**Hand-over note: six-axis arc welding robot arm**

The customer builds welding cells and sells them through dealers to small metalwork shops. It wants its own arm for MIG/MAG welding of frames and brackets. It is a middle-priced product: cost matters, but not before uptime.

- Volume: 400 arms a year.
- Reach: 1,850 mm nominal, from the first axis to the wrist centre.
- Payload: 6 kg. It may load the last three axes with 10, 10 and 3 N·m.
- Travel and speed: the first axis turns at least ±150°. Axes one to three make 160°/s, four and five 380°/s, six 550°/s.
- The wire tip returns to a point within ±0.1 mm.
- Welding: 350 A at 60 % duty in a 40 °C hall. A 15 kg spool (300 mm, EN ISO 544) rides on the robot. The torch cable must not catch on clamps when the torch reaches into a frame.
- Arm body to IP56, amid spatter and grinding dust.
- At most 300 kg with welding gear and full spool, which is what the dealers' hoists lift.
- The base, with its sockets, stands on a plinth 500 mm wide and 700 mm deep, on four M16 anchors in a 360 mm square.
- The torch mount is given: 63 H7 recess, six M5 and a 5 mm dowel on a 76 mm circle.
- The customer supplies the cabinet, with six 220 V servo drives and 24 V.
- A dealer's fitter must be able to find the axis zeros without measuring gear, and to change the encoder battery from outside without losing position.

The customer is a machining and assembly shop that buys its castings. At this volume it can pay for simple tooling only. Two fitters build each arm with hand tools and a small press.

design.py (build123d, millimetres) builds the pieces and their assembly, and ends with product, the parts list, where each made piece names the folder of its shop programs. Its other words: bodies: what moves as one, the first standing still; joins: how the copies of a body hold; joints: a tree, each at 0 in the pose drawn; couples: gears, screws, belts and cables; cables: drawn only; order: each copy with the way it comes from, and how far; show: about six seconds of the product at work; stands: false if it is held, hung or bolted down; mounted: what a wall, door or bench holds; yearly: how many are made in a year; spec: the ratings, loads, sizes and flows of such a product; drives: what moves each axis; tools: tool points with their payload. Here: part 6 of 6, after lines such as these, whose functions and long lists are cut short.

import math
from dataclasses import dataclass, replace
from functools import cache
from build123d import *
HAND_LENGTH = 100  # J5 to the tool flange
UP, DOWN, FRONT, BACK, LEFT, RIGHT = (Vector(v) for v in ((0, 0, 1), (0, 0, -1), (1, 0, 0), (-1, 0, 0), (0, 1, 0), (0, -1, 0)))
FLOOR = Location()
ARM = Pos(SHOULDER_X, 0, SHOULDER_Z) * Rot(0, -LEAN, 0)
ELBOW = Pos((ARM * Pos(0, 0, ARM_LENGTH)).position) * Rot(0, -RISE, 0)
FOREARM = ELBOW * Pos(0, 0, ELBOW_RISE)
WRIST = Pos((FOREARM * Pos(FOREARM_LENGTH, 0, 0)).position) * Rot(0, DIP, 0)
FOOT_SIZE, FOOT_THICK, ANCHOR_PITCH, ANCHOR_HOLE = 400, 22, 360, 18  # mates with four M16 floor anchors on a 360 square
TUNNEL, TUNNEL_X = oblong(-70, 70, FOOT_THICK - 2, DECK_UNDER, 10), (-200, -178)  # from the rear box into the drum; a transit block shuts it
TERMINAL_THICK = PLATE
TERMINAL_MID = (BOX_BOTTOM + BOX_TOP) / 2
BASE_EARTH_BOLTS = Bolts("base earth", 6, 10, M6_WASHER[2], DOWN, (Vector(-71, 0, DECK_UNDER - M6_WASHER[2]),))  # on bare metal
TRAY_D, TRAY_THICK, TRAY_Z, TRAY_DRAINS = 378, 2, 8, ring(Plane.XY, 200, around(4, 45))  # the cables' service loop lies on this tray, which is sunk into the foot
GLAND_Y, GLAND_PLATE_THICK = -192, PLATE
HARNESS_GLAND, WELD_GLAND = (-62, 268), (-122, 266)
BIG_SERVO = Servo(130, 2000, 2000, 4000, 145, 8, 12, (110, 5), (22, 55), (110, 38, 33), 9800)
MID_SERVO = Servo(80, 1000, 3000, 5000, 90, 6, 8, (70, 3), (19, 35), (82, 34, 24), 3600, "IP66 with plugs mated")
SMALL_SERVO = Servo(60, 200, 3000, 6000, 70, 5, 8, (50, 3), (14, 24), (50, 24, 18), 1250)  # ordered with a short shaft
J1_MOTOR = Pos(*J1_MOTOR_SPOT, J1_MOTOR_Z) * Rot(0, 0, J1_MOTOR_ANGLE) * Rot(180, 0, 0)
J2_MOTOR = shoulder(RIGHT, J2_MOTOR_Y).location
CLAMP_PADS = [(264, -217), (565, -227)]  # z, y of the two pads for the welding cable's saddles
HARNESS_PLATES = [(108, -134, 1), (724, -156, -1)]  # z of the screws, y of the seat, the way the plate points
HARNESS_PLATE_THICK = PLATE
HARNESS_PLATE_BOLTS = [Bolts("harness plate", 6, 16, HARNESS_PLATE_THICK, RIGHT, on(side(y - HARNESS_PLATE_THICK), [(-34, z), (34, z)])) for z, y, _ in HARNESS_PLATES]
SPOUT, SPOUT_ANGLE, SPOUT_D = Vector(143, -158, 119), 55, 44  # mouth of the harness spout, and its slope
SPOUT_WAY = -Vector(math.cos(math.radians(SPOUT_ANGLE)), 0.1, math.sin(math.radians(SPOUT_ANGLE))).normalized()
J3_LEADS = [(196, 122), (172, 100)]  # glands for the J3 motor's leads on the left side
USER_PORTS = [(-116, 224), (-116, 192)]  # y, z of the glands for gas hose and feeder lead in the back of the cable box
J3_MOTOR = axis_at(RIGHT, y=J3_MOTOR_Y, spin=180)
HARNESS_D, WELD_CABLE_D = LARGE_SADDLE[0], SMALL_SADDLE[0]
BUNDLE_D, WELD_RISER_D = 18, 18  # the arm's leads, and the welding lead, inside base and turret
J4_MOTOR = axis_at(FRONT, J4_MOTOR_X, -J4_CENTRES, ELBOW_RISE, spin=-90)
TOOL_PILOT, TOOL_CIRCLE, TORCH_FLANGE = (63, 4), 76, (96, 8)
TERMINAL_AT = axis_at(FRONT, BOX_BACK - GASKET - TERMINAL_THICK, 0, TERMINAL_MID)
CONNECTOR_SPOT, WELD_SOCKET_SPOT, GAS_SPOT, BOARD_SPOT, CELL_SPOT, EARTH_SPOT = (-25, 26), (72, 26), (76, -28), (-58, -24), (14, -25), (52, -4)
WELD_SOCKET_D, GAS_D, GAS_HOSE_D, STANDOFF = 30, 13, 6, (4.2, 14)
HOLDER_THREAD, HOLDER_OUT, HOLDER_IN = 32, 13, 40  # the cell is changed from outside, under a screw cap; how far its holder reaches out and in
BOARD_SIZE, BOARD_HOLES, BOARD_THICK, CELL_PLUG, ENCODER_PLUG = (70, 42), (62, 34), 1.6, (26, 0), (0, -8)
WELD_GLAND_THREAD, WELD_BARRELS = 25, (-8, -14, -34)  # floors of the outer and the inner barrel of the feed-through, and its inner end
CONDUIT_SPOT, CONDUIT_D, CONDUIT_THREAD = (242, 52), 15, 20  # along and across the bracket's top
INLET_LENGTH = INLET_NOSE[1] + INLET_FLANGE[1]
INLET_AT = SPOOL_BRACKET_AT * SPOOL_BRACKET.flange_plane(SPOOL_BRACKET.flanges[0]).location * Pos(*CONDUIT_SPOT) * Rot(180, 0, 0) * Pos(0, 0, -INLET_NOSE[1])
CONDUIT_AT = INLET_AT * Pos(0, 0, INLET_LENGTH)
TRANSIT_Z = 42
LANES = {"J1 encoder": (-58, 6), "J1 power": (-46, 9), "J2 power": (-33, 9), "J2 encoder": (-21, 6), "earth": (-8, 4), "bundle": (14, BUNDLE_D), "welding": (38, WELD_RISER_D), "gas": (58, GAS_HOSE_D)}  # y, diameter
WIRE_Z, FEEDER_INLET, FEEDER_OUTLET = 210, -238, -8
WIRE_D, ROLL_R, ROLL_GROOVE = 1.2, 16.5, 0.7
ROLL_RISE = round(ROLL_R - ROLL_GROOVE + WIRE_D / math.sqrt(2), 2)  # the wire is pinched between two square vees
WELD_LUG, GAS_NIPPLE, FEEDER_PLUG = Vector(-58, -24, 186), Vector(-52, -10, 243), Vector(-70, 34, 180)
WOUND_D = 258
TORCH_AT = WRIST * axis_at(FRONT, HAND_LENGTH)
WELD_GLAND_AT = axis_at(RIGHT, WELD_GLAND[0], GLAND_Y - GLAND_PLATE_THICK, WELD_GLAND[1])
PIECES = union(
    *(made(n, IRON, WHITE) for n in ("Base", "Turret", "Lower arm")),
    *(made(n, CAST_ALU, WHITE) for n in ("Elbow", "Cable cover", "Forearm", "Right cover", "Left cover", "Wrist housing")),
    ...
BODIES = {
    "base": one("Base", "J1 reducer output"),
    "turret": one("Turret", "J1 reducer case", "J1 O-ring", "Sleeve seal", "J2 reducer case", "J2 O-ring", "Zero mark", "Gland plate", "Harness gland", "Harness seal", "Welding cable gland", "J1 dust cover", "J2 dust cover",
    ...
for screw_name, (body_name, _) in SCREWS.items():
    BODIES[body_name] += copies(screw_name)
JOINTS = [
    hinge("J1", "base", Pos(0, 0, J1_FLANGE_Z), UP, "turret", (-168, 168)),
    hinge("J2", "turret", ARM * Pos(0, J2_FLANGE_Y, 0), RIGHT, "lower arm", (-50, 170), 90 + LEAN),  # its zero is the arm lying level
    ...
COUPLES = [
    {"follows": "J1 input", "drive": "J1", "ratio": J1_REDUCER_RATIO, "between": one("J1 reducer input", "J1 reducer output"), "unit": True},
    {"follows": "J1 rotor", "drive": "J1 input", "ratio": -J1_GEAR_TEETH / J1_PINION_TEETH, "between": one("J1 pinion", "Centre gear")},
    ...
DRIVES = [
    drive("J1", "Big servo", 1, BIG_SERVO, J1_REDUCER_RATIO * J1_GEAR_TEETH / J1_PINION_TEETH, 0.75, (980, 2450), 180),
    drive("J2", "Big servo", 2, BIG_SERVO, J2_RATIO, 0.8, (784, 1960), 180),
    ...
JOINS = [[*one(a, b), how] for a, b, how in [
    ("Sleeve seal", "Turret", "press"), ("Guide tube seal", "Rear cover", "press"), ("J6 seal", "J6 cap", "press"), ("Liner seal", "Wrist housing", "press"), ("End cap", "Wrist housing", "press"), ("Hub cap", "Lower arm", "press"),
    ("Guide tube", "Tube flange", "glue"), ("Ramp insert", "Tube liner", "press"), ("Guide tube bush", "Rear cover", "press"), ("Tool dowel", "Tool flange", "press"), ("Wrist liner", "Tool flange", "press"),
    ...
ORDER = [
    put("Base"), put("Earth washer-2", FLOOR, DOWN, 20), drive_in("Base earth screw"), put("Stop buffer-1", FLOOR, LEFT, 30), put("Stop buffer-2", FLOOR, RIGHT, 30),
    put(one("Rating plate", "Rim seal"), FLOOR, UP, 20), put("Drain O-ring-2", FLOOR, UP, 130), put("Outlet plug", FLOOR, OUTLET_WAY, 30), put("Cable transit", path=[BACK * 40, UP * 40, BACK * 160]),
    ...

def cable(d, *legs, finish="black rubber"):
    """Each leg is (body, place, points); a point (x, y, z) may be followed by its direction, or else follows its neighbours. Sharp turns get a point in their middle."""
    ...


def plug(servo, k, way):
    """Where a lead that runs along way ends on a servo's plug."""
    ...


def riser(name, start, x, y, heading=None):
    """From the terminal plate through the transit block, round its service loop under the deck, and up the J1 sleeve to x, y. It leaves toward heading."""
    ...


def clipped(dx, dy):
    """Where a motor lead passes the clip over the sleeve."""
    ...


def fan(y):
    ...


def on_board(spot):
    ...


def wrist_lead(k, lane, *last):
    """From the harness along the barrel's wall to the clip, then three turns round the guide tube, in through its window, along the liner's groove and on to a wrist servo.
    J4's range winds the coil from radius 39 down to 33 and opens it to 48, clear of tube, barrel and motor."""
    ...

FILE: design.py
# The thin leads loop one way and the thick lines the other: the loop's first and last radius, its level, and the bearing and radius at which the line rises
LOOPS = {"J1 encoder": (170, 170, TRANSIT_Z, 128, 20), "J1 power": (162, 162, TRANSIT_Z, 105, 19.5), "J2 power": (152.5, 152.5, TRANSIT_Z, 78, 19.5), "J2 encoder": (144.5, 144.5, TRANSIT_Z, 55, 20),
         "bundle": (126, 146, TRAY_Z + BUNDLE_D / 2, 300, 11.5), "welding": (145, 165, TRAY_Z + WELD_RISER_D / 2, 190, 11.5), "gas": (168, 168, 31, 245, 20)}
LOOP_STEP, LOOP_OPENS, LOOP_EXIT_Z = 24, 168, 30  # degrees between points, and to the last radius
COIL_R, COIL_PITCH, WRIST_LEAD_D = 39, 12.5, 6
TORCH_SLACK = [(350, 4, -9), (384, 1, -18), (426, -9, -22), (471, -25, -8), (505, -31, 17), (548, -16, 54), (585, 10, 70), (633, 36, 68), (687, 41, 54), (723, 30, 42), (762, 10, 23)]
SPLIT = tuple(SPOUT - SPOUT_WAY * 40 + LEFT * 4)  # where the harness fans out in the cable cover; its plugs there are left out
HARNESS_Y = [y - HARNESS_PLATE_THICK - HARNESS_D / 2 for _, y, _ in HARNESS_PLATES]
TERMINAL_X = TERMINAL_AT.position.X + 26
EARTH = "#9acd32 plastic"
# Supply: the cabinet (380 V three-phase, not drawn) holds six 220 V drives, the 24 V supply and the two-channel stop circuit, which cuts the drives,
# drops the brakes and ends the arc. Every rail enters at the base connector (16 A a power contact), the welding socket or the gas coupling.
#   drives 1, 2: 220 V, 11 A, 33 A for 3 s; brakes 24 V 0.9 A   -> 9 mm power leads (4 x 1.5 + 2 x 0.5 mm2), two contacts a phase
#   drive 3: 220 V, 5 A, 15 A peak; brake 24 V 0.5 A            -> arm bundle, harness, 7 mm power lead (4 x 0.75 + 2 x 0.34 mm2)
#   drives 4 to 6: 220 V, 1.6 and 1.1 A, 5 A peak; brakes 0.3 A  -> arm bundle, harness, 6 mm hybrid leads with the encoder pairs
#   encoders 1 to 6: 5 V 0.15 A each from their drives; 3.6 V from the cell through the battery board, spliced in at the connector
#   feeder motor 24 V 4 A, gas valve 24 V 0.2 A                  -> arm bundle, harness, feeder lead
#   collision switch, 24 V input of the stop circuit             -> feeder lead, torch cable
#   welding current 350 A at 60 %, 271 A rms                     -> welding socket, 95 mm2 riser, feed-through, 50 mm2 cable, feeder, torch cable
#     In 40 C air the riser, bunched in the J1 sleeve, is good for 300 A and reaches 77 C; the outer cable hangs singly in free air, reaches 94 C and has a 105 C jacket.
#   protective earth                                             -> connector, screws on terminal plate, base and lower arm, and a core to every motor's case
# The cabinet fuses every rail, and the battery board the cell. The work's own lead returns the welding current.
CABLES = [
    # All are robot cables for 180 degrees of twist a metre. With its loop, each has 0.94 m or more for J1's 168 degrees between the transit block and its clip or gland.
    cable(BUNDLE_D, *riser("bundle", fan(35), 3.5, -13, -110), ("turret", FLOOR, [(HARNESS_GLAND[0], GLAND_Y + 8, HARNESS_GLAND[1], RIGHT)])),
    cable(GAS_HOSE_D, *riser("gas", (TERMINAL_X, GAS_SPOT[0], TERMINAL_MID + GAS_SPOT[1]), -10.5, -18), ("turret", FLOOR, [(-18, -26, 268), (-44, -80, 298), (HARNESS_GLAND[0], GLAND_Y + 8, HARNESS_GLAND[1] + 6, RIGHT)]), finish="blue plastic"),
    cable(9, *riser("J1 power", fan(-21), 5.5, 1.5), ("turret", FLOOR, [clipped(0, -4.5), (-12, -20, 322), (-76, -18, 312)]), ("turret", J1_MOTOR, [plug(BIG_SERVO, 0, FRONT)])),
    cable(6, *riser("J1 encoder", fan(-33), -2, 12), ("turret", FLOOR, [clipped(-6, 0), (0, -4, 330), (-45, -15, 362)]), ("turret", J1_MOTOR, [plug(BIG_SERVO, 1, FRONT)])),
    cable(9, *riser("J2 power", fan(-8), 12.5, 13), ("turret", FLOOR, [clipped(0, 4.5), (62, 18, 312, FRONT), (170, 30, 335), (216, 30, 392, UP)]), ("turret", J2_MOTOR, [(13, -75, -30, DOWN), plug(BIG_SERVO, 0, DOWN)])),
    cable(6, *riser("J2 encoder", fan(4), 19, 0), ("turret", FLOOR, [clipped(6, 0), (62, 6, 308, FRONT), (160, 24, 352), (197, 32, 395, UP)]),
          ("turret", J2_MOTOR, [(-13, -75, -26, DOWN), (-52, -70, -136, DOWN), plug(BIG_SERVO, 1, FRONT)])),
    # Harness and welding cable bow outward at J2 and J3, by the slack that the whole range takes. The harness is loose leads in a rubber sleeve.
    cable(HARNESS_D, ("turret", FLOOR, [(HARNESS_GLAND[0], GLAND_Y + 8, HARNESS_GLAND[1], RIGHT), (HARNESS_GLAND[0], GLAND_Y - 14, HARNESS_GLAND[1], RIGHT), (46, -328, 344, (0.77, -0.06, 0.63))]),
          ("lower arm", ARM, [(-66, -230, -23, (0.62, 0.51, 0.59)), (0, HARNESS_Y[0], 128, UP), (0, HARNESS_Y[0], 186, UP), (0, -176, 330), (0, -186, 490), (0, HARNESS_Y[1], 646, UP), (0, HARNESS_Y[1], 704, UP), (52, -212, 826, (0.7, 0, 0.7))]),
          ("elbow", ELBOW, [(*SPOUT, -SPOUT_WAY), (*(SPOUT - SPOUT_WAY * 36), -SPOUT_WAY)])),
    cable(WELD_RISER_D, *riser("welding", (TERMINAL_X, WELD_SOCKET_SPOT[0], TERMINAL_MID + WELD_SOCKET_SPOT[1]), -13, -3.5, -145), ("turret", WELD_GLAND_AT, [(0, 0, z, UP) for z in WELD_BARRELS[:0:-1]])),
    cable(WELD_CABLE_D, ("turret", WELD_GLAND_AT, [(0, 0, WELD_BARRELS[0], UP), (0, 0, 29, UP)]), ("turret", FLOOR, [(94, -347, 452, (0.36, 0.42, 0.84))]),
          ("lower arm", ARM, [(-29, -291, 82, (0.08, 0.69, 0.72)), (0, CLAMP_PADS[0][1] - WELD_CABLE_D / 2, CLAMP_PADS[0][0], UP), (0, -234, 420), (0, CLAMP_PADS[1][1] - WELD_CABLE_D / 2, CLAMP_PADS[1][0], UP), (-24, -202, 800, (-0.27, 0.43, 0.86))]),
          ("elbow", ELBOW, [(*WELD_LUG, (0.2, 1, 0.5))])),
    cable(7, ("elbow", ELBOW, [(*SPLIT, LEFT), (162, -110, 150), (170, -35, 146), (J3_LEADS[0][0], 30, J3_LEADS[0][1], LEFT), (J3_LEADS[0][0], 72, J3_LEADS[0][1], LEFT), (172, 106, 106), (70, 86, 54)]), ("elbow", ELBOW * J3_MOTOR, [plug(MID_SERVO, 0, FRONT)])),
    cable(6, ("elbow", ELBOW, [(*SPLIT, LEFT), (154, -110, 146), (156, -35, 132), (J3_LEADS[1][0], 30, J3_LEADS[1][1], LEFT), (J3_LEADS[1][0], 74, J3_LEADS[1][1], LEFT), (150, 128, 62), (90, 146, 24)]), ("elbow", ELBOW * J3_MOTOR, [plug(MID_SERVO, 1, FRONT)])),
    cable(6, ("elbow", ELBOW, [(*SPLIT, (-0.3, 1, 0.3))]), ("elbow", ELBOW * J4_MOTOR, [plug(SMALL_SERVO, 0, BACK)])),
    wrist_lead(0, 3.1, (392, 18, 71, (1, 0.4, 0.2)), (456, 40, 73, FRONT)), wrist_lead(1, -3.1, (377, -19, 49.5, (1, -1.05, 0.1))),
    cable(GAS_HOSE_D, ("elbow", ELBOW, [(*SPLIT, (0, 0.2, 1)), (160, -134, 205), (118, *USER_PORTS[0], BACK), (84, *USER_PORTS[0], BACK), (*GAS_NIPPLE, BACK)])),
    cable(7, ("elbow", ELBOW, [(*SPLIT, (-0.3, 0.3, 1)), (118, *USER_PORTS[1], BACK), (84, *USER_PORTS[1], BACK), (20, -50, 168), (*FEEDER_PLUG, BACK)])),
    # The torch cable is 1,015 long, enough for a bend of three diameters at each end of J5's range; the slack lies as a loose turn in the fork
    cable(26, ("elbow", ELBOW, [(FEEDER_OUTLET, 0, WIRE_Z, FRONT)]), ("forearm", FOREARM, [(130, 0, -3, FRONT), (300, 0, -3, FRONT), *TORCH_SLACK]), ("wrist", WRIST, [(50, 0, 0, FRONT)]), ("flange", WRIST, [(HAND_LENGTH + 20, 0, 0, FRONT)])),
    cable(CONDUIT_D, ("turret", CONDUIT_AT, [(0, 0, 0, UP), (0, 0, 40, UP)]),
          ("turret", FLOOR, [(-400, 255, 782), (-500, 235, 748), (-690, 195, 607), (-775, 175, 570), (-838, 145, 660), (-814, 110, 842), (-740, 80, 1009)]),
          ("elbow", FLOOR, [(-459, 28, 1299)]), ("elbow", ELBOW, [(FEEDER_INLET, 0, WIRE_Z, FRONT)])),
    cable(WIRE_D, ("turret", FLOOR, [(-150, 267, 428, (-0.6, 0, 0.8))]), ("turret", INLET_AT, [(0, 0, 0, UP), (0, 0, INLET_LENGTH, UP)]), finish="steel"),
    cable(WIRE_D, ("elbow", ELBOW, [(x, 0, WIRE_Z, FRONT) for x in (FEEDER_INLET, FEEDER_OUTLET)]), finish="steel"),
    cable(3, ("base", TERMINAL_AT, [(*CELL_SPOT, HOLDER_IN, UP), (-10, CELL_SPOT[1], HOLDER_IN + 20, BACK), (*on_board(CELL_PLUG), DOWN)]), finish="red plastic"),
    cable(5, ("base", TERMINAL_AT, [(*on_board(ENCODER_PLUG), UP), (-64, -4, 50), (CONNECTOR_SPOT[0] - 45, CONNECTOR_SPOT[1], 18, DOWN)])),
    cable(4, ("base", TERMINAL_AT, [(*EARTH_SPOT, TERMINAL_THICK + 8, UP), (38, 11, 39), (CONNECTOR_SPOT[0] + 49, CONNECTOR_SPOT[1], 18, DOWN)]), finish=EARTH),
    cable(4, ("base", FLOOR, [(*fan(17), FRONT), *((x, LANES["earth"][0], TRANSIT_Z, FRONT) for x in TUNNEL_X), (*(BASE_EARTH_BOLTS.seats[0] + Vector(-5, 0, -3)), FRONT)]), finish=EARTH),
    cable(4, ("lower arm", ARM, [(HARNESS_D / 2, HARNESS_Y[0], 158, (1, 0, -0.4)), (40, HARNESS_Y[0], 134, (0.2, 0.1, -1)), (*(HARNESS_PLATE_BOLTS[0].seats[1] + Vector(2, -3, 5)), (-0.4, 0.4, -1))]), finish=EARTH),
]


def feed(length):
    """How far spool and rolls have turned when that much wire is fed."""
    return {"spool": round(math.degrees(2 * length / WOUND_D)), **{f"feed roll {k}": round(math.degrees(length / ROLL_RISE)) for k in range(1, 5)}}


product = {
    "name": "RH18-06-W six-axis arc welding robot",
    "yearly": 400,
    "pieces": PIECES, "bodies": BODIES, "joins": JOINS, "joints": JOINTS, "couples": COUPLES, "drives": DRIVES, "order": ORDER, "cables": CABLES,
    "tools": [{"on": "Tool flange-1", "at": TORCH_AT.position, "payload_kg": 6}],
    "stands": False, "mounted": ["Base-1"],
    "show": [{"move": {"J1": -45, "J2": -32, "J3": -8, "J5": -8}, "seconds": 1.3},
             {"move": {"J1": -20, "J2": -38, "J3": -14, "J4": 25, "J6": -40}, "seconds": 0.8},
             {"move": {"J1": 25, "J2": -38, "J3": -14, "J4": -25, "J6": 40, **feed(360)}, "seconds": 1.8, "steady": True},
             {"move": {"J1": 45, "J2": -25, "J3": -4, "J4": -50, "J5": 15, "J6": 170, **feed(600)}, "seconds": 1.2},
             {"move": {"J1": 0, "J2": 0, "J3": 0, "J4": 0, "J5": 0, "J6": 0}, "seconds": 1.2}],
    # The J1 cover shuts the turret's bowl on a milled rim and the hood gasket. Condensate drains into the well, and that through the deck and the tray.
    "spec": {"grams": 264000, "ip": 56, "volts": 220, "loads": [{"joint": j, "newton_metres": m} for j, m in (("J4", 10), ("J5", 10), ("J6", 3))],
             "mates": [["Base-1", f"holes {ANCHOR_PITCH}"], ["Tool flange-1", f"PCD {TOOL_CIRCLE}"]]},
}
